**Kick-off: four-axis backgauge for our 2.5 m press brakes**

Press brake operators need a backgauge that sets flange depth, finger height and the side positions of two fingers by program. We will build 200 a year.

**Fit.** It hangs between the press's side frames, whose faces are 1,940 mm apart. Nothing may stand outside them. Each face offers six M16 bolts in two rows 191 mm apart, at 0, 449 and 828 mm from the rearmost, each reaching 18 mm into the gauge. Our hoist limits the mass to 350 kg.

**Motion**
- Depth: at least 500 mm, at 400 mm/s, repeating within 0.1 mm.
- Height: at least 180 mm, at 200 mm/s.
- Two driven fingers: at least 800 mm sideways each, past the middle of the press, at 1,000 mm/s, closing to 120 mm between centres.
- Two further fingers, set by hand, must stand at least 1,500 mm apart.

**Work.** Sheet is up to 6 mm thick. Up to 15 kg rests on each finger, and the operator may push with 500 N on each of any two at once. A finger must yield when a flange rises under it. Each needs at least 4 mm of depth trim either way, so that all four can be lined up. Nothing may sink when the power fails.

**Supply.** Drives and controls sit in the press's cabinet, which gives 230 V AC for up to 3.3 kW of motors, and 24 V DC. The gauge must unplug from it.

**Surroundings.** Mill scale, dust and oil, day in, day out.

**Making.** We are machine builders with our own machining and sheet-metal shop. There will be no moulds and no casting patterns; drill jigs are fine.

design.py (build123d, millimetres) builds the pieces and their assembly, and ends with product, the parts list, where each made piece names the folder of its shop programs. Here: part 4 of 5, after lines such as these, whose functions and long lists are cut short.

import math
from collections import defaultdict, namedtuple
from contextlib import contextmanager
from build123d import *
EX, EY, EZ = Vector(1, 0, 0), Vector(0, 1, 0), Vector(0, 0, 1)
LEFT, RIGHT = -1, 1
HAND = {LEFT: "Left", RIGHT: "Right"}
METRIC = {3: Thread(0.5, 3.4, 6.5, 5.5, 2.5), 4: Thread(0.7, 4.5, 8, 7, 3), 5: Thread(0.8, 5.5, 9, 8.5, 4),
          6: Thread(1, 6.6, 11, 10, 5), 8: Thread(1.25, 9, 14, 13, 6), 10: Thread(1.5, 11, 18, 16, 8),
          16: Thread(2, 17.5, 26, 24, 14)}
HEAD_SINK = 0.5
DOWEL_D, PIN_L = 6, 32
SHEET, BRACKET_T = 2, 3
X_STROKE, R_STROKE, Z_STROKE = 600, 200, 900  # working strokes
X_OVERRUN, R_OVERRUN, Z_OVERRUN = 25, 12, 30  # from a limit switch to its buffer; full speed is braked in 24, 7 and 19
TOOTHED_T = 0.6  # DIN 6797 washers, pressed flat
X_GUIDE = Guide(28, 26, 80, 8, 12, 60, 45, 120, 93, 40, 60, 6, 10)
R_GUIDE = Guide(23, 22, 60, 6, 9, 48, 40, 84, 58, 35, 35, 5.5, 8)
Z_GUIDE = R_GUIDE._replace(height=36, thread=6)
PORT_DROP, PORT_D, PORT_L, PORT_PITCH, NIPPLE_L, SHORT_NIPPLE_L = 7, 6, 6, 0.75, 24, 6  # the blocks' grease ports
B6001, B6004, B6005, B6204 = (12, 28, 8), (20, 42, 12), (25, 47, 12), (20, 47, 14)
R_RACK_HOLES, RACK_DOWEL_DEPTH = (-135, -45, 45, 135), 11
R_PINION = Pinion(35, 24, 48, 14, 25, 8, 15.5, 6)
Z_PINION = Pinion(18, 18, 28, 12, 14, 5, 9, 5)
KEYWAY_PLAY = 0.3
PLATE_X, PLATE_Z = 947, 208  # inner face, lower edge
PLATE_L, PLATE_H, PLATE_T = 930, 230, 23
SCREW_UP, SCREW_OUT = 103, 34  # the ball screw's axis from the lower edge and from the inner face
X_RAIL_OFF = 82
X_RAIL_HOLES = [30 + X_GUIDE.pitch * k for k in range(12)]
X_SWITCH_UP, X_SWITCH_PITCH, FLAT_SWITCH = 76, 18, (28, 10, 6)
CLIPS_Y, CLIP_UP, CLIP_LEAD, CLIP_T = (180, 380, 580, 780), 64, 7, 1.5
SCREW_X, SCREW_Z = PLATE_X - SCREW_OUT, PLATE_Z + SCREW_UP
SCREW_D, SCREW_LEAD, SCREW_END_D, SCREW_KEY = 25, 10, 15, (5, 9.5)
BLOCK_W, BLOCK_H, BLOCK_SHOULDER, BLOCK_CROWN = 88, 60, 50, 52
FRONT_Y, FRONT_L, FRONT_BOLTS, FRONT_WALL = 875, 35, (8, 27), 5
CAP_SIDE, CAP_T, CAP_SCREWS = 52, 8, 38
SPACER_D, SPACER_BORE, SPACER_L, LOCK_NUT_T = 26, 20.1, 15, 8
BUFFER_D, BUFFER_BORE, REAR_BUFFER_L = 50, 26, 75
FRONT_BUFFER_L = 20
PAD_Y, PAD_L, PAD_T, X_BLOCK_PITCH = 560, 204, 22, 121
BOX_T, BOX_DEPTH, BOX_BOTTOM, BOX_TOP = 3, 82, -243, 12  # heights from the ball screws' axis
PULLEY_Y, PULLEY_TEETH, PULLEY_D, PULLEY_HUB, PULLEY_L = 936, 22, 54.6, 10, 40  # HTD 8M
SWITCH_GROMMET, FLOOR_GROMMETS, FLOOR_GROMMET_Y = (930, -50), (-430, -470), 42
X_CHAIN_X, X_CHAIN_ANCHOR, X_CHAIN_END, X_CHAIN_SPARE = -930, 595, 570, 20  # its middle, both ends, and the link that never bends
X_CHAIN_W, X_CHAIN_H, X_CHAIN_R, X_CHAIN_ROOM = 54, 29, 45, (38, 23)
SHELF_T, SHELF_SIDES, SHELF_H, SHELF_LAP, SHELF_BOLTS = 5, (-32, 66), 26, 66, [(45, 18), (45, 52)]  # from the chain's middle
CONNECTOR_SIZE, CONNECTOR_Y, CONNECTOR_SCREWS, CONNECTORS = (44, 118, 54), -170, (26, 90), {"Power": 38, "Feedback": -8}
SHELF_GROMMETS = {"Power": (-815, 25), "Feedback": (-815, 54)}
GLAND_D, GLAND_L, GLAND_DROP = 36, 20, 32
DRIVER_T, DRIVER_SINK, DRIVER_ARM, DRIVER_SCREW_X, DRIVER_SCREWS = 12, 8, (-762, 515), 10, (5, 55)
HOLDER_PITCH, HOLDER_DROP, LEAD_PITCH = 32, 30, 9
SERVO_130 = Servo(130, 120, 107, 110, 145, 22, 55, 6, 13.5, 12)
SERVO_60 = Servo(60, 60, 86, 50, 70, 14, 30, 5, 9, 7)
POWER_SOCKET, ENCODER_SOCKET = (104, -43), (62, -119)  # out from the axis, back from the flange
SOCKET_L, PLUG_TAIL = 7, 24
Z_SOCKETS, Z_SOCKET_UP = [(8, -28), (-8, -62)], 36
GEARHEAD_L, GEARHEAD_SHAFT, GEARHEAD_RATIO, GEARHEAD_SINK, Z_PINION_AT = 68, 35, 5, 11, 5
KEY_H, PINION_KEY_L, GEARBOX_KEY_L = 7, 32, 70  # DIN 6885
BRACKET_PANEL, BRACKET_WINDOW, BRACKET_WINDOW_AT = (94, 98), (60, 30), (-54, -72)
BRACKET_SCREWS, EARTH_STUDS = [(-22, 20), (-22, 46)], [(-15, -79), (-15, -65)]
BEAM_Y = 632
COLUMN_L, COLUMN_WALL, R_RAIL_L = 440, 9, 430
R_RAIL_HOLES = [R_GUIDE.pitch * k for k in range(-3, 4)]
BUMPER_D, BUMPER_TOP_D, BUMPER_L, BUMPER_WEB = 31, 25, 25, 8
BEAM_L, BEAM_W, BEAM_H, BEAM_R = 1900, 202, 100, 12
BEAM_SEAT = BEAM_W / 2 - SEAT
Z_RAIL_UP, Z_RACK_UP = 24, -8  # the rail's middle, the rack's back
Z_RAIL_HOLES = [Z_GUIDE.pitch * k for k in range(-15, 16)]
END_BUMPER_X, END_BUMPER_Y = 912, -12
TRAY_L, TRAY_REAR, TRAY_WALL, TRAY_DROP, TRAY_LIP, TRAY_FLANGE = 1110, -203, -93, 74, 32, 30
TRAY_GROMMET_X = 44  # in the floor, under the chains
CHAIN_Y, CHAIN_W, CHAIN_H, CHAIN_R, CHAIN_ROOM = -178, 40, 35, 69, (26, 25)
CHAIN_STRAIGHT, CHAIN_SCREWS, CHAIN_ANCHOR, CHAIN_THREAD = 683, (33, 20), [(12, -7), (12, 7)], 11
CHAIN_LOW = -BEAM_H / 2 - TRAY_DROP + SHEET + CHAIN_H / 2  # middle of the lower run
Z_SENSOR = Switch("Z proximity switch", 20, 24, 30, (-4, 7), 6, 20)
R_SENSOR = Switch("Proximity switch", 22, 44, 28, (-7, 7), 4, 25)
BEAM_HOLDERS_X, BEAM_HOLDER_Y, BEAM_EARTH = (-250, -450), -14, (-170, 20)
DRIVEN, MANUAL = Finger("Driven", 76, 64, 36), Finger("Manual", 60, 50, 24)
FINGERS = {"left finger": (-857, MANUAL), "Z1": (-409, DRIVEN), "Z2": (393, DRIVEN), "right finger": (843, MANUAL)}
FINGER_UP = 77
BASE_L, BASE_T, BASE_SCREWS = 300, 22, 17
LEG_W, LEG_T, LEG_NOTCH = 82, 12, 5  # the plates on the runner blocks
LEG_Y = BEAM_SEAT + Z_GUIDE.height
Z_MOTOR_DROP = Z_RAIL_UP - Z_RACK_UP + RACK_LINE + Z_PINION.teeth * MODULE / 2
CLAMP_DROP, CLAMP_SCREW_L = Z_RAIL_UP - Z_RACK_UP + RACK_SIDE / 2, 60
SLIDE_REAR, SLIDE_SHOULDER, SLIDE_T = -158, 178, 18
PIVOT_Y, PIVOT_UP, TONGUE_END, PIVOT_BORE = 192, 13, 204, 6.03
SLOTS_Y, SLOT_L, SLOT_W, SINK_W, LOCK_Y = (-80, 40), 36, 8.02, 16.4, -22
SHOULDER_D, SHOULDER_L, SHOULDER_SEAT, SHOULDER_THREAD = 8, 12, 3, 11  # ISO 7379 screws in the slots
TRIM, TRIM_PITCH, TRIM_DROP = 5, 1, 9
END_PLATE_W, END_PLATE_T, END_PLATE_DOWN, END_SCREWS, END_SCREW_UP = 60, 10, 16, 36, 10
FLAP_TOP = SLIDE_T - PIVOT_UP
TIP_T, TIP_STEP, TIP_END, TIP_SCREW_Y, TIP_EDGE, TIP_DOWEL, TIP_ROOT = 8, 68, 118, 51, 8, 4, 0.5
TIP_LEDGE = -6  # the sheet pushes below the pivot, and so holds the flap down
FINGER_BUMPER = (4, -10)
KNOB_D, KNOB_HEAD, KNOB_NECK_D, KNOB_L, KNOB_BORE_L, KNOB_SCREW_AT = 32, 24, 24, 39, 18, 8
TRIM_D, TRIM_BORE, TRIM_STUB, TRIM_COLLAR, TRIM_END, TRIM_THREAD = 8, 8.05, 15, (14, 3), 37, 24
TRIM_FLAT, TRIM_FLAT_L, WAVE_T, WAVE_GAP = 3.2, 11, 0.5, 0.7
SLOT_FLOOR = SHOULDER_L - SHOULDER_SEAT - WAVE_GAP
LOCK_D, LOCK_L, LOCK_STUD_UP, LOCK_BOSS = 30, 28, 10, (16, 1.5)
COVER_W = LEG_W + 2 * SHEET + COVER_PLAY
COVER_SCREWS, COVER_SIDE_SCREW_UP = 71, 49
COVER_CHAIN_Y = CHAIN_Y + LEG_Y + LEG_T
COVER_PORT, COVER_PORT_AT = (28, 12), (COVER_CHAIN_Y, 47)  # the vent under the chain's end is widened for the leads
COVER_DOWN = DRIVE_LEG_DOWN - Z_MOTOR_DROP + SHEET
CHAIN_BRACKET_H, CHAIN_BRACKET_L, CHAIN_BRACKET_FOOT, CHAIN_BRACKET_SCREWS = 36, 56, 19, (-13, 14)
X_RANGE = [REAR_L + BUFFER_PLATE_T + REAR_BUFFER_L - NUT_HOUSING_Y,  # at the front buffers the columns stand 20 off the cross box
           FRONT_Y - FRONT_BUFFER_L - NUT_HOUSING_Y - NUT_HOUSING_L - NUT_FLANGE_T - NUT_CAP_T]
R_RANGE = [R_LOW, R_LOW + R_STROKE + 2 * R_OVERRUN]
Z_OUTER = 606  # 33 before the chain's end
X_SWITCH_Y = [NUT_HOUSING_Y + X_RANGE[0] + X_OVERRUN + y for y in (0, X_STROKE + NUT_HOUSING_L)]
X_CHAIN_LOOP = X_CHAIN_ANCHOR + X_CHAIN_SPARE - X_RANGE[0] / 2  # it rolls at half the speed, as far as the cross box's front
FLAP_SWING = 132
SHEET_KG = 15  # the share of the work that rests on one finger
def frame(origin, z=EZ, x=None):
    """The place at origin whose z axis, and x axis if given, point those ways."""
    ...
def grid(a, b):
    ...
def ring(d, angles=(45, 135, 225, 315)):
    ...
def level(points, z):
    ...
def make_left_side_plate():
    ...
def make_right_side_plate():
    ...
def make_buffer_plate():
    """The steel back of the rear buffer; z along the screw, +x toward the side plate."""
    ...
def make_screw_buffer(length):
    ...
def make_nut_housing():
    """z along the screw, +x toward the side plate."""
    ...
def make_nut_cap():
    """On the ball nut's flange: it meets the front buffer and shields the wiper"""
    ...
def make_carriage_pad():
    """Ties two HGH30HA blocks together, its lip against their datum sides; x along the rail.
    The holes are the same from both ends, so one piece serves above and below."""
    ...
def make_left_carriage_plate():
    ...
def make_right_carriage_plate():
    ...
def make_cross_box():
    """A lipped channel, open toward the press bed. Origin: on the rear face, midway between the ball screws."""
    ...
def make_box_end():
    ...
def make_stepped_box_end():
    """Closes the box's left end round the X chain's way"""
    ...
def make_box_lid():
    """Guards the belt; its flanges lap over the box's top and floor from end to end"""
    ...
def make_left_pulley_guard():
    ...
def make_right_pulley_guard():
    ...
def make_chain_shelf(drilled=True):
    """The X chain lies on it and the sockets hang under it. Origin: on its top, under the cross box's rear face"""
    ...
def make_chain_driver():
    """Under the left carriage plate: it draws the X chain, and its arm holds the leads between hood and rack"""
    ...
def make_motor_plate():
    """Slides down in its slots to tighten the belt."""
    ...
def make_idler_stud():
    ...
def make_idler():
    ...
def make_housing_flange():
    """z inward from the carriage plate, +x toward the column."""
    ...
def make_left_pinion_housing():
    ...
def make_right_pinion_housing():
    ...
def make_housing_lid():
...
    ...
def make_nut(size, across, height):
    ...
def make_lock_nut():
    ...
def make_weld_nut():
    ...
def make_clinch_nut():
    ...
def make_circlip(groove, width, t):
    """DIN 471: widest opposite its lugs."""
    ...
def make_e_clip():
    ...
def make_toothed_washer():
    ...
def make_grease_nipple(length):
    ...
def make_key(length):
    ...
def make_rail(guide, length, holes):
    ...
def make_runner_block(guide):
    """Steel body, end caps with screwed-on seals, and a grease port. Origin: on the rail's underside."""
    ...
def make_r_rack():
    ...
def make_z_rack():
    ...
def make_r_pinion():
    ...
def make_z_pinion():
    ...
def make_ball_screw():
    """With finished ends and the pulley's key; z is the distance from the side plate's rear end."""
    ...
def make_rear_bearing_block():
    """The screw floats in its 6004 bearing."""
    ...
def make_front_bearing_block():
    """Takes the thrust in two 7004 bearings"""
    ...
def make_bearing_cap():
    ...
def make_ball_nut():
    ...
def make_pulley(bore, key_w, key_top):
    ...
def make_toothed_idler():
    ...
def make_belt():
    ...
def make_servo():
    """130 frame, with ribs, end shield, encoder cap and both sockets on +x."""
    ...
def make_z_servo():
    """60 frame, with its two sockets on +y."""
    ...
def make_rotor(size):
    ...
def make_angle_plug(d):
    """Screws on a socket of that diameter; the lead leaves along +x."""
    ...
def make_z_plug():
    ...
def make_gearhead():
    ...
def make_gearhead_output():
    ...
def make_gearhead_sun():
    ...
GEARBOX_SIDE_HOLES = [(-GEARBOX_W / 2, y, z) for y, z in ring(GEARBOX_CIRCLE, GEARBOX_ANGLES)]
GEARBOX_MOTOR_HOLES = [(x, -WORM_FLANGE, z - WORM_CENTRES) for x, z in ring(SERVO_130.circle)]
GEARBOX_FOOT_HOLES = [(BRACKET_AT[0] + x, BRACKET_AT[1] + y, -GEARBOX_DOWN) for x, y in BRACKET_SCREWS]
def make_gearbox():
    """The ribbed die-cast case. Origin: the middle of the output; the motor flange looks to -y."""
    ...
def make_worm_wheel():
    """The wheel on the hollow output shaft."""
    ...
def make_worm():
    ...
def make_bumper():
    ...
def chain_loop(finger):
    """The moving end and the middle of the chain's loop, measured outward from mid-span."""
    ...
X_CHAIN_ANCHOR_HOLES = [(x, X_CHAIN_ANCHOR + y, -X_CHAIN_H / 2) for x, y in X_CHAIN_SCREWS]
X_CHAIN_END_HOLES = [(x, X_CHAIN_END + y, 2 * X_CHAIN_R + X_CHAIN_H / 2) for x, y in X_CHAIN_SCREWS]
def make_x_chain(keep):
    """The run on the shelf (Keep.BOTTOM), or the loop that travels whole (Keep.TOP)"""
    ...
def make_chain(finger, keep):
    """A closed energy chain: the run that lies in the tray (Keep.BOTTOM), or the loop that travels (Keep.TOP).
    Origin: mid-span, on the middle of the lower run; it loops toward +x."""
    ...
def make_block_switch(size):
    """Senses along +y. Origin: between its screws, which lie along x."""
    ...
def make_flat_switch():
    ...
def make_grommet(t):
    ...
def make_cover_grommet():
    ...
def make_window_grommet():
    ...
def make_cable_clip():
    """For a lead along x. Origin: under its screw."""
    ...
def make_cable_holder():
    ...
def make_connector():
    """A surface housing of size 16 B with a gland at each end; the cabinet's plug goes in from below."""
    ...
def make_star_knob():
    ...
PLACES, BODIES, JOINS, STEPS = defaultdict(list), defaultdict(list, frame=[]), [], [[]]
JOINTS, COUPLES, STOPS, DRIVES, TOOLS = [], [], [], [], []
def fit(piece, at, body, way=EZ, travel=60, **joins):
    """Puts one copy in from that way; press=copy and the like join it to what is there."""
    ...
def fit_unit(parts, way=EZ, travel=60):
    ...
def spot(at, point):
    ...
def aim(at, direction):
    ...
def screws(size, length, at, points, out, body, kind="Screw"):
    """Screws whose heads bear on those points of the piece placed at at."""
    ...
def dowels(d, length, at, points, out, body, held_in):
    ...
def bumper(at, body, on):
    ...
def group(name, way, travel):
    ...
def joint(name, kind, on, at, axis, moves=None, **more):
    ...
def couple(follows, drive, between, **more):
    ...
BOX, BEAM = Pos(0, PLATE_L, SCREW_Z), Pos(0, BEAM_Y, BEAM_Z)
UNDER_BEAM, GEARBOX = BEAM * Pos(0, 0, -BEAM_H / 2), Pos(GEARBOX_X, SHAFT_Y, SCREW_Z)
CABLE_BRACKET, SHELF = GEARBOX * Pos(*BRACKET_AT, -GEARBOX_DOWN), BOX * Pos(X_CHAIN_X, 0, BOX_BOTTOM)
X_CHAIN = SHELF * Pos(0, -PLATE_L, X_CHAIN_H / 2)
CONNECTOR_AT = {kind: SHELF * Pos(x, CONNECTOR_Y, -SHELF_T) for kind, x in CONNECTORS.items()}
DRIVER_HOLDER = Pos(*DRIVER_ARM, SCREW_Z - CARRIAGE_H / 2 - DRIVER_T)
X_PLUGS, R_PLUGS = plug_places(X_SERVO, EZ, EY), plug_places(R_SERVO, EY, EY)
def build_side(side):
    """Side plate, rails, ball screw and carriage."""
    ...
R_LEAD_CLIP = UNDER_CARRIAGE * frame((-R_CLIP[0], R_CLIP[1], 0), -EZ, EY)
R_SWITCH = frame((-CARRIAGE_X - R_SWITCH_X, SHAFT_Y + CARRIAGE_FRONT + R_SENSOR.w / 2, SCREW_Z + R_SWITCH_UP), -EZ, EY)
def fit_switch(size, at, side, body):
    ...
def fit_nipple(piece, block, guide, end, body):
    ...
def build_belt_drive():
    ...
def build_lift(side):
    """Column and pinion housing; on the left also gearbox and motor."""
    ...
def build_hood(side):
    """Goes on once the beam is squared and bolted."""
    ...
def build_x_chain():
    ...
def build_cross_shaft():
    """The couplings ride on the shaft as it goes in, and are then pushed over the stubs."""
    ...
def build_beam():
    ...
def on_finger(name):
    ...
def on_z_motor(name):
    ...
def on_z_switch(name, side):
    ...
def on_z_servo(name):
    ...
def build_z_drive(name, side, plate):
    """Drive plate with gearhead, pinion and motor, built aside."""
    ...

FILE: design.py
def build_z_cover(name, side):
    at = on_z_motor(name)
    with group(f"{name} cover", -EY, 170):
        cover = fit(f"{HAND[side]} motor cover", at, name)
        fit("Motor cover top", at, name, -EY, 160, weld=cover)  # corner welds, ground flush
        fit("Cover grommet", at * frame((side * COVER_W / 2, *COVER_PORT_AT), EX * -side, EY), name, EX * side, 20, snap=cover)
    screws(4, 8, at, [(s * COVER_SCREWS / 2, LEG_T / 2, -COVER_DOWN) for s in (-1, 1)], -EZ, name)
    screws(4, 8, at, [(side * COVER_W / 2, LEG_T / 2, COVER_SIDE_SCREW_UP)], EX * side, name)
    fit_switch(Z_SENSOR, on_z_switch(name, side), side, name)
    bracket = at * frame((side * COVER_W / 2, 0, Z_MOTOR_DROP + CHAIN_UP), EZ * side, EX * side)
    fit("Chain bracket", bracket, name, -EY)
    screws(4, 12, bracket, [(CHAIN_BRACKET_SCREWS[0], -BRACKET_T, s * CHAIN_BRACKET_SCREWS[1] / 2) for s in (-1, 1)], -EY, name)
    chain = BEAM * frame((0, CHAIN_Y, CHAIN_LOW), EZ, EX * side)
    # One chain whose links roll from the run into the loop
    fit_unit([(f"{HAND[side]} chain run", chain, "beam"), (f"{HAND[side]} chain loop", chain, name)], EX * side, 30)
    screws(4, 12, bracket, [(-BRACKET_T, COVER_CHAIN_Y + y, z) for y, z in grid(*CHAIN_SCREWS)], -EX, name)
    screws(5, 12, chain, level(CHAIN_ANCHOR, -CHAIN_H / 2 - SHEET), -EZ, "beam")
    fit("Grommet", UNDER_BEAM * Pos(side * TRAY_GROMMET_X, CHAIN_Y, -TRAY_DROP), "beam", -EZ, 20, snap="Chain tray-1")


def build_finger(name):
    (x, finger), at = FINGERS[name], on_finger(name)
    side = LEFT if x < 0 else RIGHT
    plates = ("Drive plate", "Driven front plate") if finger == DRIVEN else ("Manual rear plate", "Clamp plate")
    for s, piece in zip((-1, 1), plates):
        block = BEAM * frame((x, s * BEAM_SEAT, Z_RAIL_UP), EY * s, EX * -s)
        fit("Z block", block, name, EX * side, BEAM_L / 2 + Z_GUIDE.length - abs(x))
        fit_nipple("Short grease nipple", block, Z_GUIDE, -s, name)
        plate = block * Pos(0, 0, Z_GUIDE.height)
        if piece == "Drive plate":
            build_z_drive(name, side, plate)
        else:
            FRONT_PLATES[name] = fit(piece, plate, name, EY * s)
        screws(6, 12, plate, level(grid(Z_GUIDE.along, Z_GUIDE.across), Z_GUIDE.thread), EZ, name)
    base = fit(f"{finger.kind} base", at, name)
    screws(5, 25, at, level(grid(BASE_SCREWS, 2 * LEG_Y + LEG_T), -5 - HEAD_SINK), EZ, name)
    if name != "right finger":
        BUMPERS[name] = bumper(at * frame((finger.base / 2, *FINGER_BUMPER), EX), name, base)
    BASES[name] = base
    if finger == DRIVEN:
        build_z_cover(name, side)
    else:
        tip_at = BEAM * frame((x, BEAM_SEAT, Z_RAIL_UP - CLAMP_DROP), EY, EX)
        CLAMPS[name] = fit("Star knob", tip_at, joint(f"{name} clamp", "screw", name, tip_at.position, EY, pitch=1.25, range=[0, 40 * 360], comes_out=True), EY)

    trim, knob, flap = f"{name} trim", f"{name} knob", f"{name} flap"
    pivot, end_plate = at * Pos(0, PIVOT_Y, PIVOT_UP), at * frame((0, SLIDE_REAR, 0), -EY, EX)
    collar = at * frame((0, SLIDE_REAR - END_PLATE_T, -TRIM_DROP), EY, -EZ)
    with group(f"{name} arm", EZ, 60):
        slide = fit(f"{finger.kind} slide", at, trim)
        fork = fit(f"{finger.kind} flap", pivot, flap)
        pin = finger.slide // 10 * 10
        dowels(DOWEL_D, pin, pivot, [(pin / 2, 0, 0)], EX, trim, slide)
        screws(4, 8, pivot, [(0, 0, -DOWEL_D / 2 - 8)], -EZ, trim, "Set screw")
        dowels(TIP_DOWEL, 12, pivot, [(0, TIP_SCREW_Y, FLAP_TOP - 3.5)], EZ, flap, fork)
        tip = fit(f"{finger.kind} tip", pivot, flap)
        screws(5, 12, pivot, [(s * (finger.slide / 2 - TIP_EDGE), TIP_SCREW_Y, FLAP_TOP - 5) for s in (-1, 1)], EZ, flap)
    for y in SLOTS_Y:  # tight on their shoulders, they press the slide down through wave washers and leave it free to trim
        with group(f"slot screw {len(PLACES['Shoulder screw']) + 1}", EZ, 40):
            fit("Shoulder screw", at * Pos(0, y, -SHOULDER_SEAT), name)
            fit("Wave washer", at * Pos(0, y, SLOT_FLOOR + WAVE_GAP - WAVE_T), name, -EZ)
    with group(f"{name} end plate", -EY, 60):
        plate = fit("End plate", end_plate, trim)
        screw = fit("Trim screw", collar, knob, -EY)
        washer = fit("Wave washer", collar * Pos(0, 0, END_PLATE_T), knob, EY)
        fit("E-clip", collar * Pos(0, 0, TRIM_CLIP), knob, aim(collar, -EX), 20, snap=screw)
    screws(5, 16, end_plate, [(s * END_SCREWS / 2, END_SCREW_UP, END_PLATE_T - 5 - HEAD_SINK) for s in (-1, 1)], EZ, trim)
    knob_at = collar * frame((0, 0, -TRIM_COLLAR[1]), -EZ, EX)
    with group(knob, -EY, 40):
        fit("Trim knob", knob_at, knob)
        screws(4, 8, knob_at, [(TRIM_FLAT + 8, 0, KNOB_SCREW_AT)], EX, knob, "Set screw")
    unlocked = {}
    if finger == DRIVEN:
        lock_at = at * Pos(0, LOCK_Y, SLIDE_T)
        lock = joint(f"{name} lock", "screw", name, lock_at.position, EZ, pitch=1.25, range=[0, 11 * 360], comes_out=True)
        with group(lock, EZ, 60):
            grip = fit("Lock knob", lock_at, lock)
            fit("Set screw M8x40", lock_at * Pos(0, 0, LOCK_STUD_UP), lock, -EZ, glue=grip)  # thread locker
        unlocked = {"after": {lock: 180}}
    turns = 360 * TRIM / TRIM_PITCH
    # The gauging push goes through end plate, collar and self-locking thread into the base; a finger is trimmed forward last
    joint(trim, "slide", name, at.position, EY, range=[-TRIM, TRIM], **unlocked)
    joint(knob, "hinge", trim, spot(collar, (0, 0, -END_PLATE_T / 2)), EY, range=[-turns, turns], holds_by=[washer, plate], **unlocked)
    couple(trim, knob, [base, screw], ratio=TRIM_PITCH / 360)
    joint(flap, "hinge", trim, pivot.position, EX, range=[0, FLAP_SWING], holds_by="hand")
    STOPS.extend({"joint": flap, "at": angle, "between": [fork, slide]} for angle in (0, FLAP_SWING))
    TOOLS.append({"on": tip, "at": spot(pivot, (0, TIP_END, TIP_LEDGE - TIP_T / 2)), "payload_kg": SHEET_KG})


def guide_fingers():
    """A driven finger runs inward from its buffer under the beam; a hand-set one between the end bumper and its neighbour."""
    reach = END_BUMPER_X - BUMPER_D / 2 + (BUMPER_D - BUMPER_TOP_D) / 2 * (FINGER_UP - BASE_T - BEAM_H / 2) / BUMPER_L - MANUAL.base / 2
    apart = (MANUAL.base + DRIVEN.base) / 2 + BUMPER_L
    for side, driven, manual in ((LEFT, "Z1", "left finger"), (RIGHT, "Z2", "right finger")):
        end = bumper(BEAM * Pos(side * END_BUMPER_X, END_BUMPER_Y, BEAM_H / 2), "beam", "Beam-1")
        inner, outer = FINGERS[driven][0], FINGERS[manual][0]
        joint(driven, "slide", "beam", spot(BEAM, (inner, 0, Z_RAIL_UP)), EX,
              range=sorted(side * x - inner for x in (Z_OUTER, Z_OUTER - Z_OVERRUN - Z_STROKE)))
        STOPS.append({"joint": driven, "at": side * Z_OUTER - inner, "between": [FRONT_PLATES[driven], Z_BUFFERS[side]]})
        joint(manual, "slide", "beam", spot(BEAM, (outer, 0, Z_RAIL_UP)), EX, range=sorted([side * reach - outer, inner + side * apart - outer]),
              after={f"{manual} clamp": 180}, holds_by=[CLAMPS[manual], "Beam-1"])
        STOPS.append({"joint": manual, "at": side * reach - outer, "between": [BASES[manual], end]})
        STOPS.append({"joint": manual, "at": inner + side * apart - outer,
                      "between": [BUMPERS[manual], BASES[driven]] if side == LEFT else [BASES[manual], BUMPERS[driven]]})


BASES, BUMPERS, CLAMPS, CARRIAGE_STOPS, FRONT_PLATES, Z_BUFFERS = {}, {}, {}, {}, {}, {}


def lay_out():
    joint("X", "slide", "frame", (0, PAD_Y, SCREW_Z), EY, "carriage", range=X_RANGE)
    joint("R", "slide", "carriage", (0, BEAM_Y, SCREW_Z), EZ, "beam", range=R_RANGE)
    joint("R shaft", "hinge", "carriage", GEARBOX.position, EX)
    for side in HAND:
        with group(f"{HAND[side].lower()} side unit", EX * side, 100):
            build_side(side)
    build_belt_drive()
    for side in HAND:
        build_lift(side)
    build_cross_shaft()
    build_x_chain()
    build_beam()
    for side in HAND:
        build_hood(side)
    for name in ("Z1", "Z2", "left finger", "right finger"):
        build_finger(name)
    guide_fingers()


# ---------------------------------------------------------------- cables

def via(body, at, point, direction):
    return [body, spot(at, point), aim(at, Vector(direction).normalized())]


def cable(d, *through, finish="black rubber"):
    return {"d": d, "finish": finish, "through": list(through)}


def from_plug(body, at, d):
    return via(body, at, (PLUG_TAIL, 0, SOCKET_L + d / 2), EX)


# The leads in the X chain and their diameters, from the outer side inward: power in the layer that bends least, feedback in the other
POWER_LEADS = {"earth": 4, "Z1 motor": 6, "Z2 motor": 6, "R motor": 9}
FEEDBACK_LEADS = {"Z1 switch": 4, "Z2 switch": 4, "R encoder": 6, "Z1 encoder": 6, "Z2 encoder": 6, "R switch": 3}
LEADS, LEAD_GAP, LAYER, RETURN_R, LEAD_R = POWER_LEADS | FEEDBACK_LEADS, 1, 5, 33, 21
BEIGE, GREEN_YELLOW = "#c9bb8e plastic", "#8fb021 plastic"


def into_gland(kind, end, seat_number):
    (x, z), = ring(GLAND_D / 2, [210 - 60 * seat_number])
    return via("frame", CONNECTOR_AT[kind], (x, end * (CONNECTOR_SIZE[1] / 2 + GLAND_L), z - GLAND_DROP), EY * -end)


def in_bundle(lead):
    """Where a lead lies in the cable holders: three rows of three."""
    row, column = divmod(list(LEADS).index(lead), 3)
    return (column - 1) * LEAD_PITCH, (row - 1) * LEAD_PITCH


def down_from_beam(across, up):
    """Through the beam's holders and down between column and gearbox, in a hanging loop that gives R its stroke."""
    stations = [("beam", UNDER_BEAM, (BEAM_HOLDERS_X[0] + 12, BEAM_HOLDER_Y, -HOLDER_DROP), -EX, EY),
                ("beam", UNDER_BEAM, (BEAM_HOLDERS_X[1] - 12, BEAM_HOLDER_Y, -HOLDER_DROP), -EX, EY),
                ("carriage", GEARBOX, (-68, 105, 80), -EZ, EY), ("carriage", GEARBOX, (-64, 105, -130), -EZ, -EX),
                ("carriage", GEARBOX, (-60, 55, -176), -EY, -EX)]
    return [via(body, at * frame(point, heading, side), (across, -up, 0), EZ) for body, at, point, heading, side in stations]


def x_lane(lead):
    """Where a lead lies in the X chain: across it, and toward the middle of its loop."""
    layer = POWER_LEADS if lead in POWER_LEADS else FEEDBACK_LEADS
    widths = [d + LEAD_GAP for d in layer.values()]
    k = list(layer).index(lead)
    return sum(widths[:k]) + (widths[k] - sum(widths)) / 2, -LAYER if lead in POWER_LEADS else LAYER


def through_driver(lead):
    y, z = in_bundle(lead)
    turn = X_CHAIN_X + x_lane(lead)[0] + X_CHAIN_END - sum(DRIVER_ARM) - y
    return [via("carriage", DRIVER_HOLDER, (x, y, z - HOLDER_DROP), -EX) for x in (6, turn)]


def to_socket(lead):
    """Through the X chain, round the shelf's end and under it to the lead's socket."""
    (x, inward), kind = x_lane(lead), "Power" if lead in POWER_LEADS else "Feedback"
    upper = 2 * X_CHAIN_R - inward
    way = [("carriage", X_CHAIN_END, upper, EY), ("carriage", X_CHAIN_LOOP, upper, EY),
           ("carriage", X_CHAIN_LOOP + X_CHAIN_R - inward, X_CHAIN_R, -EZ), ("carriage", X_CHAIN_LOOP, inward, -EY),
           ("frame", X_CHAIN_ANCHOR, inward, -EY), ("frame", X_CHAIN_ANCHOR - RETURN_R - inward, -RETURN_R, -EZ),
           ("frame", X_CHAIN_ANCHOR, -2 * RETURN_R - inward, EY)]
    return [*(via(body, X_CHAIN, (x, y, z), heading) for body, y, z, heading in way),
            into_gland(kind, -1, list(POWER_LEADS if lead in POWER_LEADS else FEEDBACK_LEADS).index(lead))]


def z_cables(name, side):
    """Motor, encoder and switch lead of a driven finger, unbroken through both chains to the sockets."""
    motor, out = on_z_motor(name), EX * side
    moving, loop = chain_loop(name)

    def through_chains(lead, y, in_grommet):
        lane, (across, up) = BEAM * Pos(0, CHAIN_Y + y, CHAIN_LOW), in_bundle(lead)
        drop = BEAM * Pos(side * (TRAY_GROMMET_X + in_grommet[0]), CHAIN_Y + in_grommet[1], CHAIN_LOW - LEAD_R)
        return [via(name, lane, (side * (moving + 56), 0, 2 * CHAIN_R), out), via(name, lane, (side * loop, 0, 2 * CHAIN_R), out),
                via(name, lane, (side * (loop + CHAIN_R), 0, CHAIN_R), -EZ), via(name, lane, (side * loop, 0, 0), -out),
                via("beam", lane, (side * 130, 0, 0), -out), via("beam", drop, (side * LEAD_R, 0, LEAD_R), -out), via("beam", drop, (0, 0, 0), -EZ),
                via("beam", drop, (0, LEAD_R, -LEAD_R), EY), via("beam", drop, (0, TRAY_WALL - CHAIN_Y, -LEAD_R), EY),
                via("beam", UNDER_BEAM, (side * TRAY_GROMMET_X - 90, BEAM_HOLDER_Y + across, up - 2 * HOLDER_DROP), (-1, 0, 0.3)),
                *down_from_beam(across, up), *through_driver(lead), *to_socket(lead)]

    leads, (port_y, port_z) = [], COVER_PORT_AT
    for lead, (x, z) in zip((f"{name} motor", f"{name} encoder"), Z_SOCKETS):
        y = port_y + math.copysign(3.5, side * x)
        leads.append(cable(LEADS[lead], via(name, on_z_servo(name), (x, Z_SOCKET_UP, z + SOCKET_L), EZ),
                           via(name, motor, (-x, y - 30, Z_SOCKET_UP), EY), via(name, motor, (side * (COVER_W / 2 - 1), y, port_z), out),
                           *through_chains(lead, y - COVER_CHAIN_Y, (-4, 0) if y > port_y else (2.5, -4.5))))
    switch = on_z_switch(name, side) * Pos(0, 0, Z_SENSOR.h / 2)
    leads.append(cable(LEADS[f"{name} switch"], *[via(name, switch, (0, 2, z), EZ) for z in (0, 24)], via(name, switch, (0, -16, 42), (0, -1, 0.15)),
                       via(name, BEAM, (side * (moving + 16), CHAIN_Y + 10, CHAIN_LOW + 2 * CHAIN_R - CHAIN_H / 2), (side * 0.5, -0.1, 1)),
                       *through_chains(f"{name} switch", 9.5, (2.5, 5)), finish=BEIGE))
    return leads


def carriage_cables():
    """The R motor's and R switch's leads, and the earth leads of carriage and beam."""
    window = CABLE_BRACKET * Pos(BRACKET_WINDOW_AT[0], BRACKET_T / 2, BRACKET_WINDOW_AT[1])
    low_stud, high_stud = (CABLE_BRACKET * Pos(x, 12 - TOOTHED_T, z) for x, z in EARTH_STUDS)
    leads = []
    for lead, plug, size, x in (("R motor", R_PLUGS[0], 22, 20), ("R encoder", R_PLUGS[1], 12, 6)):
        leads.append(cable(LEADS[lead], from_plug("carriage", plug, size), via("carriage", window, (x + 40, -45, 0), (-1, 0.2, 0)),
                           via("carriage", window, (x, 0, 0), EY), via("carriage", window, (x - 32, 26 + x / 2, 0), -EX),
                           *through_driver(lead), *to_socket(lead)))
    lane = X_CHAIN * Pos(x_lane("R switch")[0], X_CHAIN_END, 2 * X_CHAIN_R - LAYER)
    leads.append(cable(LEADS["R switch"], via("carriage", R_SWITCH, (0, 0, R_SENSOR.h / 2), EZ),
                       via("carriage", R_LEAD_CLIP, (50, CLIP_LEAD, -14), EZ), via("carriage", R_LEAD_CLIP, (34, CLIP_LEAD, 1.6), -EX),
                       via("carriage", R_LEAD_CLIP, (-5, CLIP_LEAD, 1.6), -EX),
                       via("carriage", lane, (36, -2, 0), -EY), via("carriage", lane, (18, -18, 0), -EX), *to_socket("R switch")))
    leads.append(cable(LEADS["earth"], via("carriage", low_stud, (0, 0, 0), EY), via("carriage", low_stud, (-20, 20, -3), -EX),
                       *through_driver("earth"), *to_socket("earth"), finish=GREEN_YELLOW))
    leads.append(cable(LEADS["earth"], via("beam", UNDER_BEAM, (BEAM_EARTH[0] - METRIC[5].head / 2, BEAM_EARTH[1], -3), -EX),
                       *down_from_beam(-LEAD_PITCH, 0), via("carriage", high_stud, (0, 0, 0), -EY), finish=GREEN_YELLOW))
    return leads


def box_cables():
    """The X motor's and the X switches' leads: inside the cross box, and through its floor to the sockets."""
    floor = BOX * Pos(0, FLOOR_GROMMET_Y, BOX_BOTTOM)

    def down_to(kind, y, seat_number):
        hole, high, low = BOX * Pos(*SHELF_GROMMETS[kind], BOX_BOTTOM), 56 if kind == "Power" else 36, SHELF_T + GLAND_DROP
        socket = X_CHAIN_X + CONNECTORS[kind] - SHELF_GROMMETS[kind][0]
        return [via("frame", hole, (high, y, high), -EX), via("frame", hole, (0, y, 0), -EZ), via("frame", hole, (-low, y, -low), -EX),
                via("frame", hole, (socket - y, socket + low, -low), -EY), into_gland(kind, 1, seat_number)]

    leads = []
    for kind, d, plug, size, x, high in zip(CONNECTORS, (10, 6), X_PLUGS, (22, 12), FLOOR_GROMMETS, (56, 36)):
        leads.append(cable(d, from_plug("frame", plug, size), via("frame", floor, (x, 0, 0), EZ), via("frame", floor, (x - high, 0, high), -EX),
                           *down_to(kind, 0, 5)))
    side = Pos(PLATE_X, 0, PLATE_Z)
    z = (X_GUIDE.block_w / 2 - X_RAIL_OFF - BLOCK_W / 2) / 2  # side by side, midway between the runner blocks and the front support unit
    for y, s in zip(X_SWITCH_Y, (-1, 1)):
        clipped = [via("frame", side, (-1.6, along, CLIP_UP - CLIP_LEAD), EY) for along in CLIPS_Y if along > y]
        leads.append(cable(3, via("frame", side, (-3, y + FLAT_SWITCH[0] / 2, X_SWITCH_UP), EY), *clipped,
                           via("frame", side, (-4 - 2 * s, FRONT_Y - 10, SCREW_UP + z), EY),
                           via("frame", BOX, (SWITCH_GROMMET[0] + 3 - 2 * s, 0, z), EY), via("frame", BOX, (SWITCH_GROMMET[0] - 30, 66 + 2 * s, -150), -EZ),
                           *[via("frame", BOX, (x, 66 + 2 * s, BOX_BOTTOM + BOX_T + 2), -EX) for x in (740, -740)], *down_to("Feedback", 5 * s, 2 + 2 * s)))
    return leads


# ---------------------------------------------------------------- parts list

STEEL, SHEET_STEEL, C45, FREE_CUTTING, ALU = "mild steel S235", "steel DC01", "steel C45", "free-cutting steel 11SMnPb30", "aluminium 6061-T6"
BLACK, RED, WHITE, BLACKENED, BLACK_ANODISED = "#1d1d1f paint", "#e3141c paint", "#e4e4e4 paint", "blackened steel", "#232325 anodised"
YELLOW, GREEN, BLUE, GREY = "#c9bf3a plastic", "#12801a plastic", "#10286e paint", "#2c2c2e plastic"
FASTENERS = [("Screw M", "ISO4762", BLACKENED), ("Set screw M", "ISO4026", BLACKENED), ("Sunk screw M", "ISO10642", BLACKENED),
             ("Dowel", "ISO2338", "steel")]


def made(material, finish, *names):
    return {name: {"folder": name.lower().replace(" ", "_"), "material": material, "finish": finish} for name in names}


def bought(name, finish, grams, material="steel", threads=(), **more):
    return {"bought": name, "finish": finish, "material": material, "grams": grams, **({"threads": threads} if threads else {}), **more}


def threads(points, out, size, depth, pitch=None, male=False):
    return [{"male": male, "d": size, "pitch": pitch or METRIC[size].pitch, "from": Vector(p), "to": Vector(p) - out * depth} for p in points]


def runner_block(name, guide, grams):
    ports = [t for s in (-1, 1) for t in threads([(s * guide.length / 2, 0, guide.height - PORT_DROP)], EX * s, PORT_D, PORT_L, PORT_PITCH)]
    return bought(name, GREEN, grams, threads=threads(level(grid(guide.along, guide.across), guide.height), EZ, guide.screw, guide.thread + 1) + ports)


def spur_gear(size, grams):
    name = f"spur gear module 2, {size.teeth} teeth, C45, induction hardened, bore {size.bore} H7 with keyway and set screw thread"
    return bought(name, BLACKENED, grams, C45, threads([(size.hub_d / 2, 0, size.hub_l / 2)], EX, size.screw, size.hub_d / 2 - size.key_top - KEYWAY_PLAY))


def energy_chain(side, finger):
    name, end = "energy chain 25 x 26 R69, 900 long, with end pieces", [(chain_loop(finger)[0], y, 2 * CHAIN_R + z) for y, z in grid(*CHAIN_SCREWS)]
    return {f"{HAND[side]} chain run": bought(name, GREY, 400, "PA6", threads(level(CHAIN_ANCHOR, -CHAIN_H / 2), -EZ, 5, CHAIN_THREAD)),
            f"{HAND[side]} chain loop": bought(name, GREY, 200, "PA6", threads(end, -EX, 4, CHAIN_THREAD))}


BALL_SCREW = "ball screw SFU2510, 973 long, with preloaded nut and finished ends"
WORM_GEARBOX, PLANETARY = "worm gearbox NMRV 063, 30:1, with 130 servo flange", "planetary gearbox 60 frame 5:1"
X_MOTOR_NAME = "AC servo motor 130 frame 230 V 1500 W 4.8 Nm 3000 rpm with absolute encoder"
R_MOTOR_NAME = "AC servo motor 130 frame 230 V 1000 W 4.8 Nm 2000 rpm with absolute encoder and holding brake"
Z_MOTOR_NAME = "AC servo motor 60 frame 230 V 400 W 1.27 Nm 3000 rpm with absolute encoder"
X_CHAIN_NAME = "energy chain 23 x 38 R45, 638 long, with end pieces"
NIPPLE_THREAD = threads([(0, 0, 0)], EZ, PORT_D, PORT_L - 1.5, PORT_PITCH, male=True)
CONNECTOR_THREADS = threads(level(grid(*CONNECTOR_SCREWS), 0), EZ, 5, 10)
SOCKET_THREADS = [t for (out, z), d in ((POWER_SOCKET, 22), (ENCODER_SOCKET, 12)) for t in threads([(out, 0, z)], EX, d, SOCKET_L, 1, male=True)]

PIECES = {
    **made(STEEL, BLACK, "Left side plate", "Right side plate", "Column", "Saddle", "Hood cheek", "Hood plate", "Chain shelf"),
    **made(STEEL, BLACKENED, "Buffer plate", "Nut housing", "Nut cap", "Jack lug", "Switch dog"),
    **made(ALU, BLACK_ANODISED, "Carriage pad", "Left carriage plate", "Right carriage plate", "Motor plate", "Housing flange",
           "Left pinion housing", "Right pinion housing", "Housing lid", "Drum plate", "Gearbox plate", "Column stop", "Chain driver",
           "Beam pad", "Z stop", "Trim knob"),
    **made(ALU, "aluminium", "Manual rear plate", "Driven front plate", "Clamp plate", "Drive plate", "Manual base", "Driven base",
           "Manual slide", "Driven slide", "End plate", "Lock knob", "Idler"),
    **made(SHEET_STEEL, WHITE, "Cross box", "Box end", "Stepped box end"),
    **made("aluminium 5052-H32", WHITE, "Box lid"),
    **made("PA12", "#e4e4e4 plastic", "Left pulley guard", "Right pulley guard"),
    **made(SHEET_STEEL, BLACK, "Hood", "Cable bracket", "Chain tray", "Z switch dog"),
    **made(SHEET_STEEL, RED, "Left motor cover", "Right motor cover", "Motor cover top"),
    **made(SHEET_STEEL, "zinc steel", "Chain bracket"),
    **made(FREE_CUTTING, BLACKENED, "Idler stud", "Trim screw"),
    **made(C45, BLACKENED, "Coupling"),
    **made(C45, "steel", "Left stub shaft", "Right stub shaft"),
    **made(C45, "nickel", "Manual flap", "Driven flap"),
    **made(C45, "chrome", "Cross shaft"),
    **made("alloy steel 42CrMo4", "nickel", "Manual tip", "Driven tip"),
    **made("aluminium 6063-T6", RED, "Beam"),
    **made("acetal (POM)", "black plastic", "Beam end cap"),
    **made("TPU", YELLOW, "Screw buffer", "Front buffer", "Z buffer"),
    "X rail": bought("linear guide rail HGR30 x 930", "steel", 4150),
    "R rail": bought("linear guide rail HGR25 x 430", "steel", 1350),
    "Z rail": bought("linear guide rail HGR25 x 1900", "steel", 6100),
    "X block": runner_block("linear guide block HGH30HA", X_GUIDE, 1160),
    "R block": runner_block("linear guide block HGH25CA", R_GUIDE, 510),
    "Z block": runner_block("linear guide block HGL25CA", Z_GUIDE, 420),
    "R rack": bought("rack module 2, C45, 20 x 20 x 333, with tapped and dowel holes", "steel", 920, C45,
                     threads([(x, 0, 0) for x in R_RACK_HOLES], -EZ, 6, 10)),
    "Z rack": bought("rack module 2, C45, 20 x 20 x 949, with counterbored holes, ends cut to butt", "steel", 2600, C45),
    "R pinion": spur_gear(R_PINION, 760),
    "Z pinion": spur_gear(Z_PINION, 160),
    "Ball screw": bought(BALL_SCREW, "steel", 3400, threads=threads([(0, 0, PULLEY_Y)], EZ, B6004[0], 20, 1, male=True)),
    "Ball nut": bought(BALL_SCREW, "steel", 600),
    "Rear bearing block": bought("housing of support unit BF20, with dowel hole", BLACKENED, 660),
    "Front bearing block": bought("housing of support unit BK20, with dowel hole", BLACKENED, 840,
                                  threads=threads(level(grid(CAP_SCREWS, CAP_SCREWS), FRONT_L), EZ, 5, 10)),
    "Bearing cap": bought("cover of support unit BK20", BLACKENED, 140),
    "Bearing spacer": bought("collar of support unit BK20", BLACKENED, 25),
    "Lock nut": bought("slotted bearing lock nut M20x1", BLACKENED, 30, threads=threads([(0, 0, 0)], -EZ, B6004[0], LOCK_NUT_T, 1)),
    "Screw pulley": bought("timing pulley HTD 22-8M-25, bore 15 with keyway", BLACKENED, 480, threads=threads([(20, 0, PULLEY_HUB / 2)], EX, 5, 10)),
    "Motor pulley": bought("timing pulley HTD 22-8M-25, bore 22 with keyway", BLACKENED, 420, threads=threads([(20, 0, PULLEY_HUB / 2)], EX, 5, 6.5)),
    "Toothed idler": bought("timing idler pulley HTD 22-8M-25, bored 28 for two 6001 bearings", "aluminium", 125, "aluminium"),

    "Belt": bought("timing belt HTD 4200-8M-25", "black rubber", 590, "rubber"),
    "X servo": bought(X_MOTOR_NAME, BLACK, 4300, "aluminium", SOCKET_THREADS),
    "X servo rotor": bought(X_MOTOR_NAME, "steel", 1700),
    "R servo": bought(R_MOTOR_NAME, BLACK, 5000, "aluminium", SOCKET_THREADS),
    "R servo rotor": bought(R_MOTOR_NAME, "steel", 1700),
    "Z servo": bought(Z_MOTOR_NAME, BLACK, 900, "aluminium"),
    "Z servo rotor": bought(Z_MOTOR_NAME, "steel", 300),
    "Power plug": bought("keyed angle plug, 6 poles, 250 V 30 A", "black plastic", 50, "PA6", threads([(0, 0, 0)], -EZ, 22, SOCKET_L + 1, 1)),
    "Encoder plug": bought("keyed angle plug M12, 8 poles", "black plastic", 15, "PA6", threads([(0, 0, 0)], -EZ, 12, SOCKET_L + 1, 1)),
    "Z plug": bought("keyed servo plug, 250 V 9 A", "black plastic", 5, "PA6"),
    "Gearbox": bought(WORM_GEARBOX, BLUE, 3600, "aluminium", threads(GEARBOX_SIDE_HOLES, -EX, 8, 16)
                      + threads(GEARBOX_MOTOR_HOLES, -EY, 8, 12) + threads(GEARBOX_FOOT_HOLES, -EZ, 6, 13)),
    "Worm wheel": bought(WORM_GEARBOX, BLACKENED, 2000),
    "Worm": bought(WORM_GEARBOX, "steel", 600),
    "Gearhead": bought(PLANETARY, "aluminium", 750, threads=threads(level(ring(SERVO_60.circle), 0), EZ, 5, 12)
                       + threads(level(ring(SERVO_60.circle), -GEARHEAD_L), -EZ, 5, 12)),
    "Gearhead output": bought(PLANETARY, "steel", 130),
    "Gearhead sun": bought(PLANETARY, "steel", 80),
    "X chain run": bought(X_CHAIN_NAME, GREY, 140, "PA6", threads(X_CHAIN_ANCHOR_HOLES, -EZ, 4, CHAIN_THREAD)),
    "X chain loop": bought(X_CHAIN_NAME, GREY, 120, "PA6", threads(X_CHAIN_END_HOLES, EZ, 4, CHAIN_THREAD)),
    **energy_chain(LEFT, "Z1"),
    **energy_chain(RIGHT, "Z2"),
    "Bumper": bought("conical polyurethane bumper 31 x 25", YELLOW, 16, "TPU"),
    "Proximity switch": bought("inductive proximity switch 24 V PNP, block type, range 5", BEIGE, 45, "ABS"),
    "Z proximity switch": bought("inductive proximity switch 24 V PNP, short block type, range 8", BEIGE, 30, "ABS"),
    "X limit switch": bought("inductive proximity switch 24 V PNP, flat type, range 4", "black plastic", 8, "ABS"),
    "Power socket": bought("keyed heavy-duty socket 16 B, crimp contacts 3 x 40 A, 12 x 16 A and earth, 500 V, with EMC glands",
                           BLACK, 450, "aluminium", CONNECTOR_THREADS),
    "Feedback socket": bought("keyed heavy-duty socket 16 B, crimp contacts 72 x 10 A, with EMC glands", BLACK, 450, "aluminium", CONNECTOR_THREADS),
    "Cable holder": bought("screw-on cable clamp, 34 window", "black plastic", 10, "PA6"),
    "Grommet": bought("rubber grommet 22 x 18 for 2 mm sheet", "black rubber", 2, "rubber"),
    "Box grommet": bought("rubber grommet 22 x 18 for 3 mm sheet", "black rubber", 2, "rubber"),
    "Cover grommet": bought("oval rubber grommet 28 x 12 for 2 mm sheet", "black rubber", 1, "rubber"),
    "Cable clip": bought("screw-on cable clip, 3", "black plastic", 0.3, "PA6"),
    "Window grommet": bought("rubber edge grommet 60 x 30 for 3 mm sheet", "black rubber", 3, "rubber"),
    "Star knob": bought("star knob DIN 6336 40 with stud M8x60 and brass tip", "black plastic", 45,
                        threads=threads([(0, 0, CLAMP_SCREW_L)], EZ, 8, CLAMP_SCREW_L - 3, male=True)),
    "Grease nipple": bought("grease nipple M6x0.75 with extension", "brass", 8, "brass", NIPPLE_THREAD),
    "Short grease nipple": bought("grease nipple M6x0.75, short", BLACKENED, 2, threads=NIPPLE_THREAD),
    "Shoulder screw": bought("shoulder screw ISO 7379 8 x 12, M6", BLACKENED, 12, threads=threads([(0, 0, 0)], EZ, 6, SHOULDER_THREAD, male=True)),
    "Toothed washer": bought("toothed washer DIN 6797 A 5.3", "zinc steel", 0.2, "spring steel"),
    "E-clip": {"bought": "DIN6799 6"},
    "Pinion key": bought("parallel key DIN 6885 A 8x7x32", "steel", 13),
    "Gearbox key": bought("parallel key DIN 6885 A 8x7x70", "steel", 30),
    "Circlip 20": bought("circlip DIN 471 20x1.2", BLACKENED, 1.3, "spring steel", flexible=True),
    "Circlip 12": bought("circlip DIN 471 12x1", BLACKENED, 0.4, "spring steel", flexible=True),
    "Weld nut": bought("square weld nut DIN 928 M8", WHITE, 7, threads=threads([(0, 0, 0)], -EZ, 8, 6.5)),
    "Clinch nut": {"bought": "CLINCH M4"},
    "Nut M5": {"bought": "ISO4032 M5"},
    "Nut M8": {"bought": "ISO4032 M8", "finish": BLACKENED},
    "Washer M8": {"bought": "ISO7089 M8", "finish": BLACKENED},
    "Wave washer": {"bought": "DIN137 M8"},
    **{f"{which} ring {size}": {"bought": f"BEARING {size}"} for size in (6001, 6004, 6005, 6204) for which in ("Inner", "Outer")},
    "Inner ring 7004": bought("angular contact ball bearing 7004-2RZ, matched, 20x42x12", "steel", 24),
    "Outer ring 7004": bought("angular contact ball bearing 7004-2RZ, matched, 20x42x12", "steel", 44),
}
PIECES["Trim screw"]["threads"] = threads([(0, 0, TRIM_END)], EZ, TRIM_D, TRIM_THREAD, TRIM_PITCH, male=True)
for kind in (DRIVEN.kind, MANUAL.kind):
    PIECES[f"{kind} base"]["threads"] = threads([(0, -BASE_L / 2, -TRIM_DROP)], -EY, TRIM_D, TRIM_THREAD + 2, TRIM_PITCH)


def copies(piece, shape):
    return [at * shape for at in PLACES[piece]]


if __name__ == "__main__":
    lay_out()
    assembly = Compound(children=[
        *copies("Left side plate", make_left_side_plate()),  # Left side plate
        *copies("Right side plate", make_right_side_plate()),  # Right side plate
        *copies("Column", make_column()),  # Column
        *copies("Saddle", make_saddle()),  # Saddle
        *copies("Hood cheek", make_hood_cheek()),  # Hood cheek
        *copies("Hood plate", make_hood_plate()),  # Hood plate
        *copies("Rear bearing block", make_rear_bearing_block()),  # Rear bearing block
        *copies("Front bearing block", make_front_bearing_block()),  # Front bearing block
        *copies("Bearing cap", make_bearing_cap()),  # Bearing cap
        *copies("Buffer plate", make_buffer_plate()),  # Buffer plate
        *copies("Nut housing", make_nut_housing()),  # Nut housing
        *copies("Nut cap", make_nut_cap()),  # Nut cap
        *copies("Z stop", make_z_stop()),  # Z stop
        *copies("Column stop", make_column_stop()),  # Column stop
        *copies("Jack lug", make_jack_lug()),  # Jack lug
        *copies("Switch dog", make_switch_dog()),  # Switch dog
        *copies("Z switch dog", make_z_switch_dog()),  # Z switch dog
        *copies("Carriage pad", make_carriage_pad()),  # Carriage pad
        *copies("Left carriage plate", make_left_carriage_plate()),  # Left carriage plate
        *copies("Right carriage plate", make_right_carriage_plate()),  # Right carriage plate
        *copies("Motor plate", make_motor_plate()),  # Motor plate
        *copies("Housing flange", make_housing_flange()),  # Housing flange
        *copies("Left pinion housing", make_left_pinion_housing()),  # Left pinion housing
        *copies("Right pinion housing", make_right_pinion_housing()),  # Right pinion housing
        *copies("Housing lid", make_housing_lid()),  # Housing lid
        *copies("Drum plate", make_drum_plate()),  # Drum plate
        *copies("Gearbox plate", make_gearbox_plate()),  # Gearbox plate
        *copies("Beam pad", make_beam_pad()),  # Beam pad
        *copies("Trim knob", make_trim_knob()),  # Trim knob
        *copies("Manual rear plate", make_manual_rear_plate()),  # Manual rear plate
        *copies("Driven front plate", make_driven_front_plate()),  # Driven front plate
        *copies("Clamp plate", make_clamp_plate()),  # Clamp plate
        *copies("Drive plate", make_drive_plate()),  # Drive plate
        *copies("Manual base", make_manual_base()),  # Manual base
        *copies("Driven base", make_driven_base()),  # Driven base
        *copies("Manual slide", make_manual_slide()),  # Manual slide
        *copies("Driven slide", make_driven_slide()),  # Driven slide
        *copies("End plate", make_end_plate()),  # End plate
        *copies("Lock knob", make_lock_knob()),  # Lock knob
        *copies("Idler", make_idler()),  # Idler
        *copies("Cross box", make_cross_box()),  # Cross box
        *copies("Box end", make_box_end()),  # Box end
        *copies("Stepped box end", make_stepped_box_end()),  # Stepped box end
        *copies("Box lid", make_box_lid()),  # Box lid
        *copies("Left pulley guard", make_left_pulley_guard()),  # Left pulley guard
        *copies("Right pulley guard", make_right_pulley_guard()),  # Right pulley guard
        *copies("Hood", make_hood()),  # Hood
        *copies("Cable bracket", make_cable_bracket()),  # Cable bracket
        *copies("Chain tray", make_chain_tray()),  # Chain tray
        *copies("Chain shelf", make_chain_shelf()),  # Chain shelf
        *copies("Chain driver", make_chain_driver()),  # Chain driver
        *copies("Left motor cover", make_motor_cover(LEFT)),  # Left motor cover
        *copies("Right motor cover", make_motor_cover(RIGHT)),  # Right motor cover
        *copies("Motor cover top", make_motor_cover_top()),  # Motor cover top
        *copies("Chain bracket", make_chain_bracket()),  # Chain bracket
        *copies("Bearing spacer", make_ring(SPACER_BORE, SPACER_D, SPACER_L)),  # Bearing spacer
        *copies("Idler stud", make_idler_stud()),  # Idler stud
        *copies("Trim screw", make_trim_screw()),  # Trim screw
        *copies("R pinion", make_r_pinion()),  # R pinion
        *copies("Z pinion", make_z_pinion()),  # Z pinion
        *copies("Coupling", make_coupling()),  # Coupling
        *copies("Left stub shaft", make_left_stub_shaft()),  # Left stub shaft
        *copies("Right stub shaft", make_right_stub_shaft()),  # Right stub shaft
        *copies("R rack", make_r_rack()),  # R rack
        *copies("Z rack", make_z_rack()),  # Z rack
        *copies("Manual flap", make_manual_flap()),  # Manual flap
        *copies("Driven flap", make_driven_flap()),  # Driven flap
        *copies("Cross shaft", make_cross_shaft()),  # Cross shaft
        *copies("Manual tip", make_manual_tip()),  # Manual tip
        *copies("Driven tip", make_driven_tip()),  # Driven tip
        *copies("Beam", make_beam()),  # Beam
        *copies("Beam end cap", make_beam_end_cap()),  # Beam end cap
        *copies("Screw buffer", make_screw_buffer(REAR_BUFFER_L)),  # Screw buffer
        *copies("Front buffer", make_screw_buffer(FRONT_BUFFER_L)),  # Front buffer
        *copies("Z buffer", make_z_buffer()),  # Z buffer
        *copies("X rail", make_rail(X_GUIDE, PLATE_L, [y - PLATE_L / 2 for y in X_RAIL_HOLES])),  # X rail
        *copies("R rail", make_rail(R_GUIDE, R_RAIL_L, R_RAIL_HOLES)),  # R rail
        *copies("Z rail", make_rail(Z_GUIDE, BEAM_L, Z_RAIL_HOLES)),  # Z rail
        *copies("X block", make_runner_block(X_GUIDE)),  # X block
        *copies("R block", make_runner_block(R_GUIDE)),  # R block
        *copies("Z block", make_runner_block(Z_GUIDE)),  # Z block
        *copies("Ball screw", make_ball_screw()),  # Ball screw
        *copies("Ball nut", make_ball_nut()),  # Ball nut
        *copies("Lock nut", make_lock_nut()),  # Lock nut
        *copies("Screw pulley", make_pulley(SCREW_END_D, *SCREW_KEY)),  # Screw pulley
        *copies("Motor pulley", make_pulley(SERVO_130.shaft, SERVO_130.key_w, SERVO_130.key_top)),  # Motor pulley
        *copies("Toothed idler", make_toothed_idler()),  # Toothed idler
        *copies("Belt", make_belt()),  # Belt
        *copies("X servo", make_servo()),  # X servo
        *copies("X servo rotor", make_rotor(SERVO_130)),  # X servo rotor
        *copies("R servo", make_servo()),  # R servo
        *copies("R servo rotor", make_rotor(SERVO_130)),  # R servo rotor
        *copies("Z servo", make_z_servo()),  # Z servo
        *copies("Z servo rotor", make_rotor(SERVO_60)),  # Z servo rotor
        *copies("Power plug", make_angle_plug(22)),  # Power plug
        *copies("Encoder plug", make_angle_plug(12)),  # Encoder plug
        *copies("Z plug", make_z_plug()),  # Z plug
        *copies("Gearbox", make_gearbox()),  # Gearbox
        *copies("Worm wheel", make_worm_wheel()),  # Worm wheel
        *copies("Worm", make_worm()),  # Worm
        *copies("Gearhead", make_gearhead()),  # Gearhead
        *copies("Gearhead output", make_gearhead_output()),  # Gearhead output
        *copies("Gearhead sun", make_gearhead_sun()),  # Gearhead sun
        *copies("X chain run", make_x_chain(Keep.BOTTOM)),  # X chain run
        *copies("X chain loop", make_x_chain(Keep.TOP)),  # X chain loop
        *copies("Left chain run", make_chain("Z1", Keep.BOTTOM)),  # Left chain run
        *copies("Left chain loop", make_chain("Z1", Keep.TOP)),  # Left chain loop
        *copies("Right chain run", make_chain("Z2", Keep.BOTTOM)),  # Right chain run
        *copies("Right chain loop", make_chain("Z2", Keep.TOP)),  # Right chain loop
        *copies("Bumper", make_bumper()),  # Bumper
        *copies("Proximity switch", make_block_switch(R_SENSOR)),  # Proximity switch
        *copies("Z proximity switch", make_block_switch(Z_SENSOR)),  # Z proximity switch
        *copies("X limit switch", make_flat_switch()),  # X limit switch
        *copies("Power socket", make_connector()),  # Power socket
        *copies("Feedback socket", make_connector()),  # Feedback socket
        *copies("Cable holder", make_cable_holder()),  # Cable holder
        *copies("Grommet", make_grommet(SHEET)),  # Grommet
        *copies("Box grommet", make_grommet(BOX_T)),  # Box grommet
        *copies("Cover grommet", make_cover_grommet()),  # Cover grommet
        *copies("Cable clip", make_cable_clip()),  # Cable clip
        *copies("Window grommet", make_window_grommet()),  # Window grommet
        *copies("Star knob", make_star_knob()),  # Star knob
        *copies("Grease nipple", make_grease_nipple(NIPPLE_L)),  # Grease nipple
        *copies("Short grease nipple", make_grease_nipple(SHORT_NIPPLE_L)),  # Short grease nipple
        *copies("Shoulder screw", make_shoulder_screw()),  # Shoulder screw
        *copies("Toothed washer", make_toothed_washer()),  # Toothed washer
        *copies("E-clip", make_e_clip()),  # E-clip
        *copies("Pinion key", make_key(PINION_KEY_L)),  # Pinion key
        *copies("Gearbox key", make_key(GEARBOX_KEY_L)),  # Gearbox key
        *copies("Circlip 20", make_circlip(19, 2.6, 1.2)),  # Circlip 20
        *copies("Circlip 12", make_circlip(11.5, 1.8, 1)),  # Circlip 12
        *copies("Weld nut", make_weld_nut()),  # Weld nut
        *copies("Clinch nut", make_clinch_nut()),  # Clinch nut
        *copies("Nut M5", make_nut(5, 8, 4.7)),  # Nut M5
        *copies("Nut M8", make_nut(8, 13, 6.8)),  # Nut M8
        *copies("Washer M8", make_ring(8.4, 16, 1.6)),  # Washer M8
        *copies("Wave washer", make_ring(8.4, 16, WAVE_T)),  # Wave washer
        *copies("Inner ring 6001", make_inner_ring(*B6001)),  # Inner ring 6001
        *copies("Outer ring 6001", make_outer_ring(*B6001)),  # Outer ring 6001
        *copies("Inner ring 6004", make_inner_ring(*B6004)),  # Inner ring 6004
        *copies("Outer ring 6004", make_outer_ring(*B6004)),  # Outer ring 6004
        *copies("Inner ring 6005", make_inner_ring(*B6005)),  # Inner ring 6005
        *copies("Outer ring 6005", make_outer_ring(*B6005)),  # Outer ring 6005
        *copies("Inner ring 6204", make_inner_ring(*B6204)),  # Inner ring 6204
        *copies("Outer ring 6204", make_outer_ring(*B6204)),  # Outer ring 6204
        *copies("Inner ring 7004", make_inner_ring(*B6004)),  # Inner ring 7004
        *copies("Outer ring 7004", make_outer_ring(*B6004)),  # Outer ring 7004
        *copies("Dowel 4x12", make_dowel(4, 12)),  # Dowel 4x12
        *copies("Dowel 6x20", make_dowel(6, 20)),  # Dowel 6x20
        *copies("Dowel 6x32", make_dowel(6, 32)),  # Dowel 6x32
        *copies("Dowel 6x50", make_dowel(6, 50)),  # Dowel 6x50
        *copies("Dowel 6x60", make_dowel(6, 60)),  # Dowel 6x60
        *copies("Screw M3x6", make_cap_screw(3, 6)),  # Screw M3x6
        *copies("Screw M3x8", make_cap_screw(3, 8)),  # Screw M3x8
        *copies("Screw M3x20", make_cap_screw(3, 20)),  # Screw M3x20
        *copies("Screw M3x25", make_cap_screw(3, 25)),  # Screw M3x25
        *copies("Screw M4x8", make_cap_screw(4, 8)),  # Screw M4x8
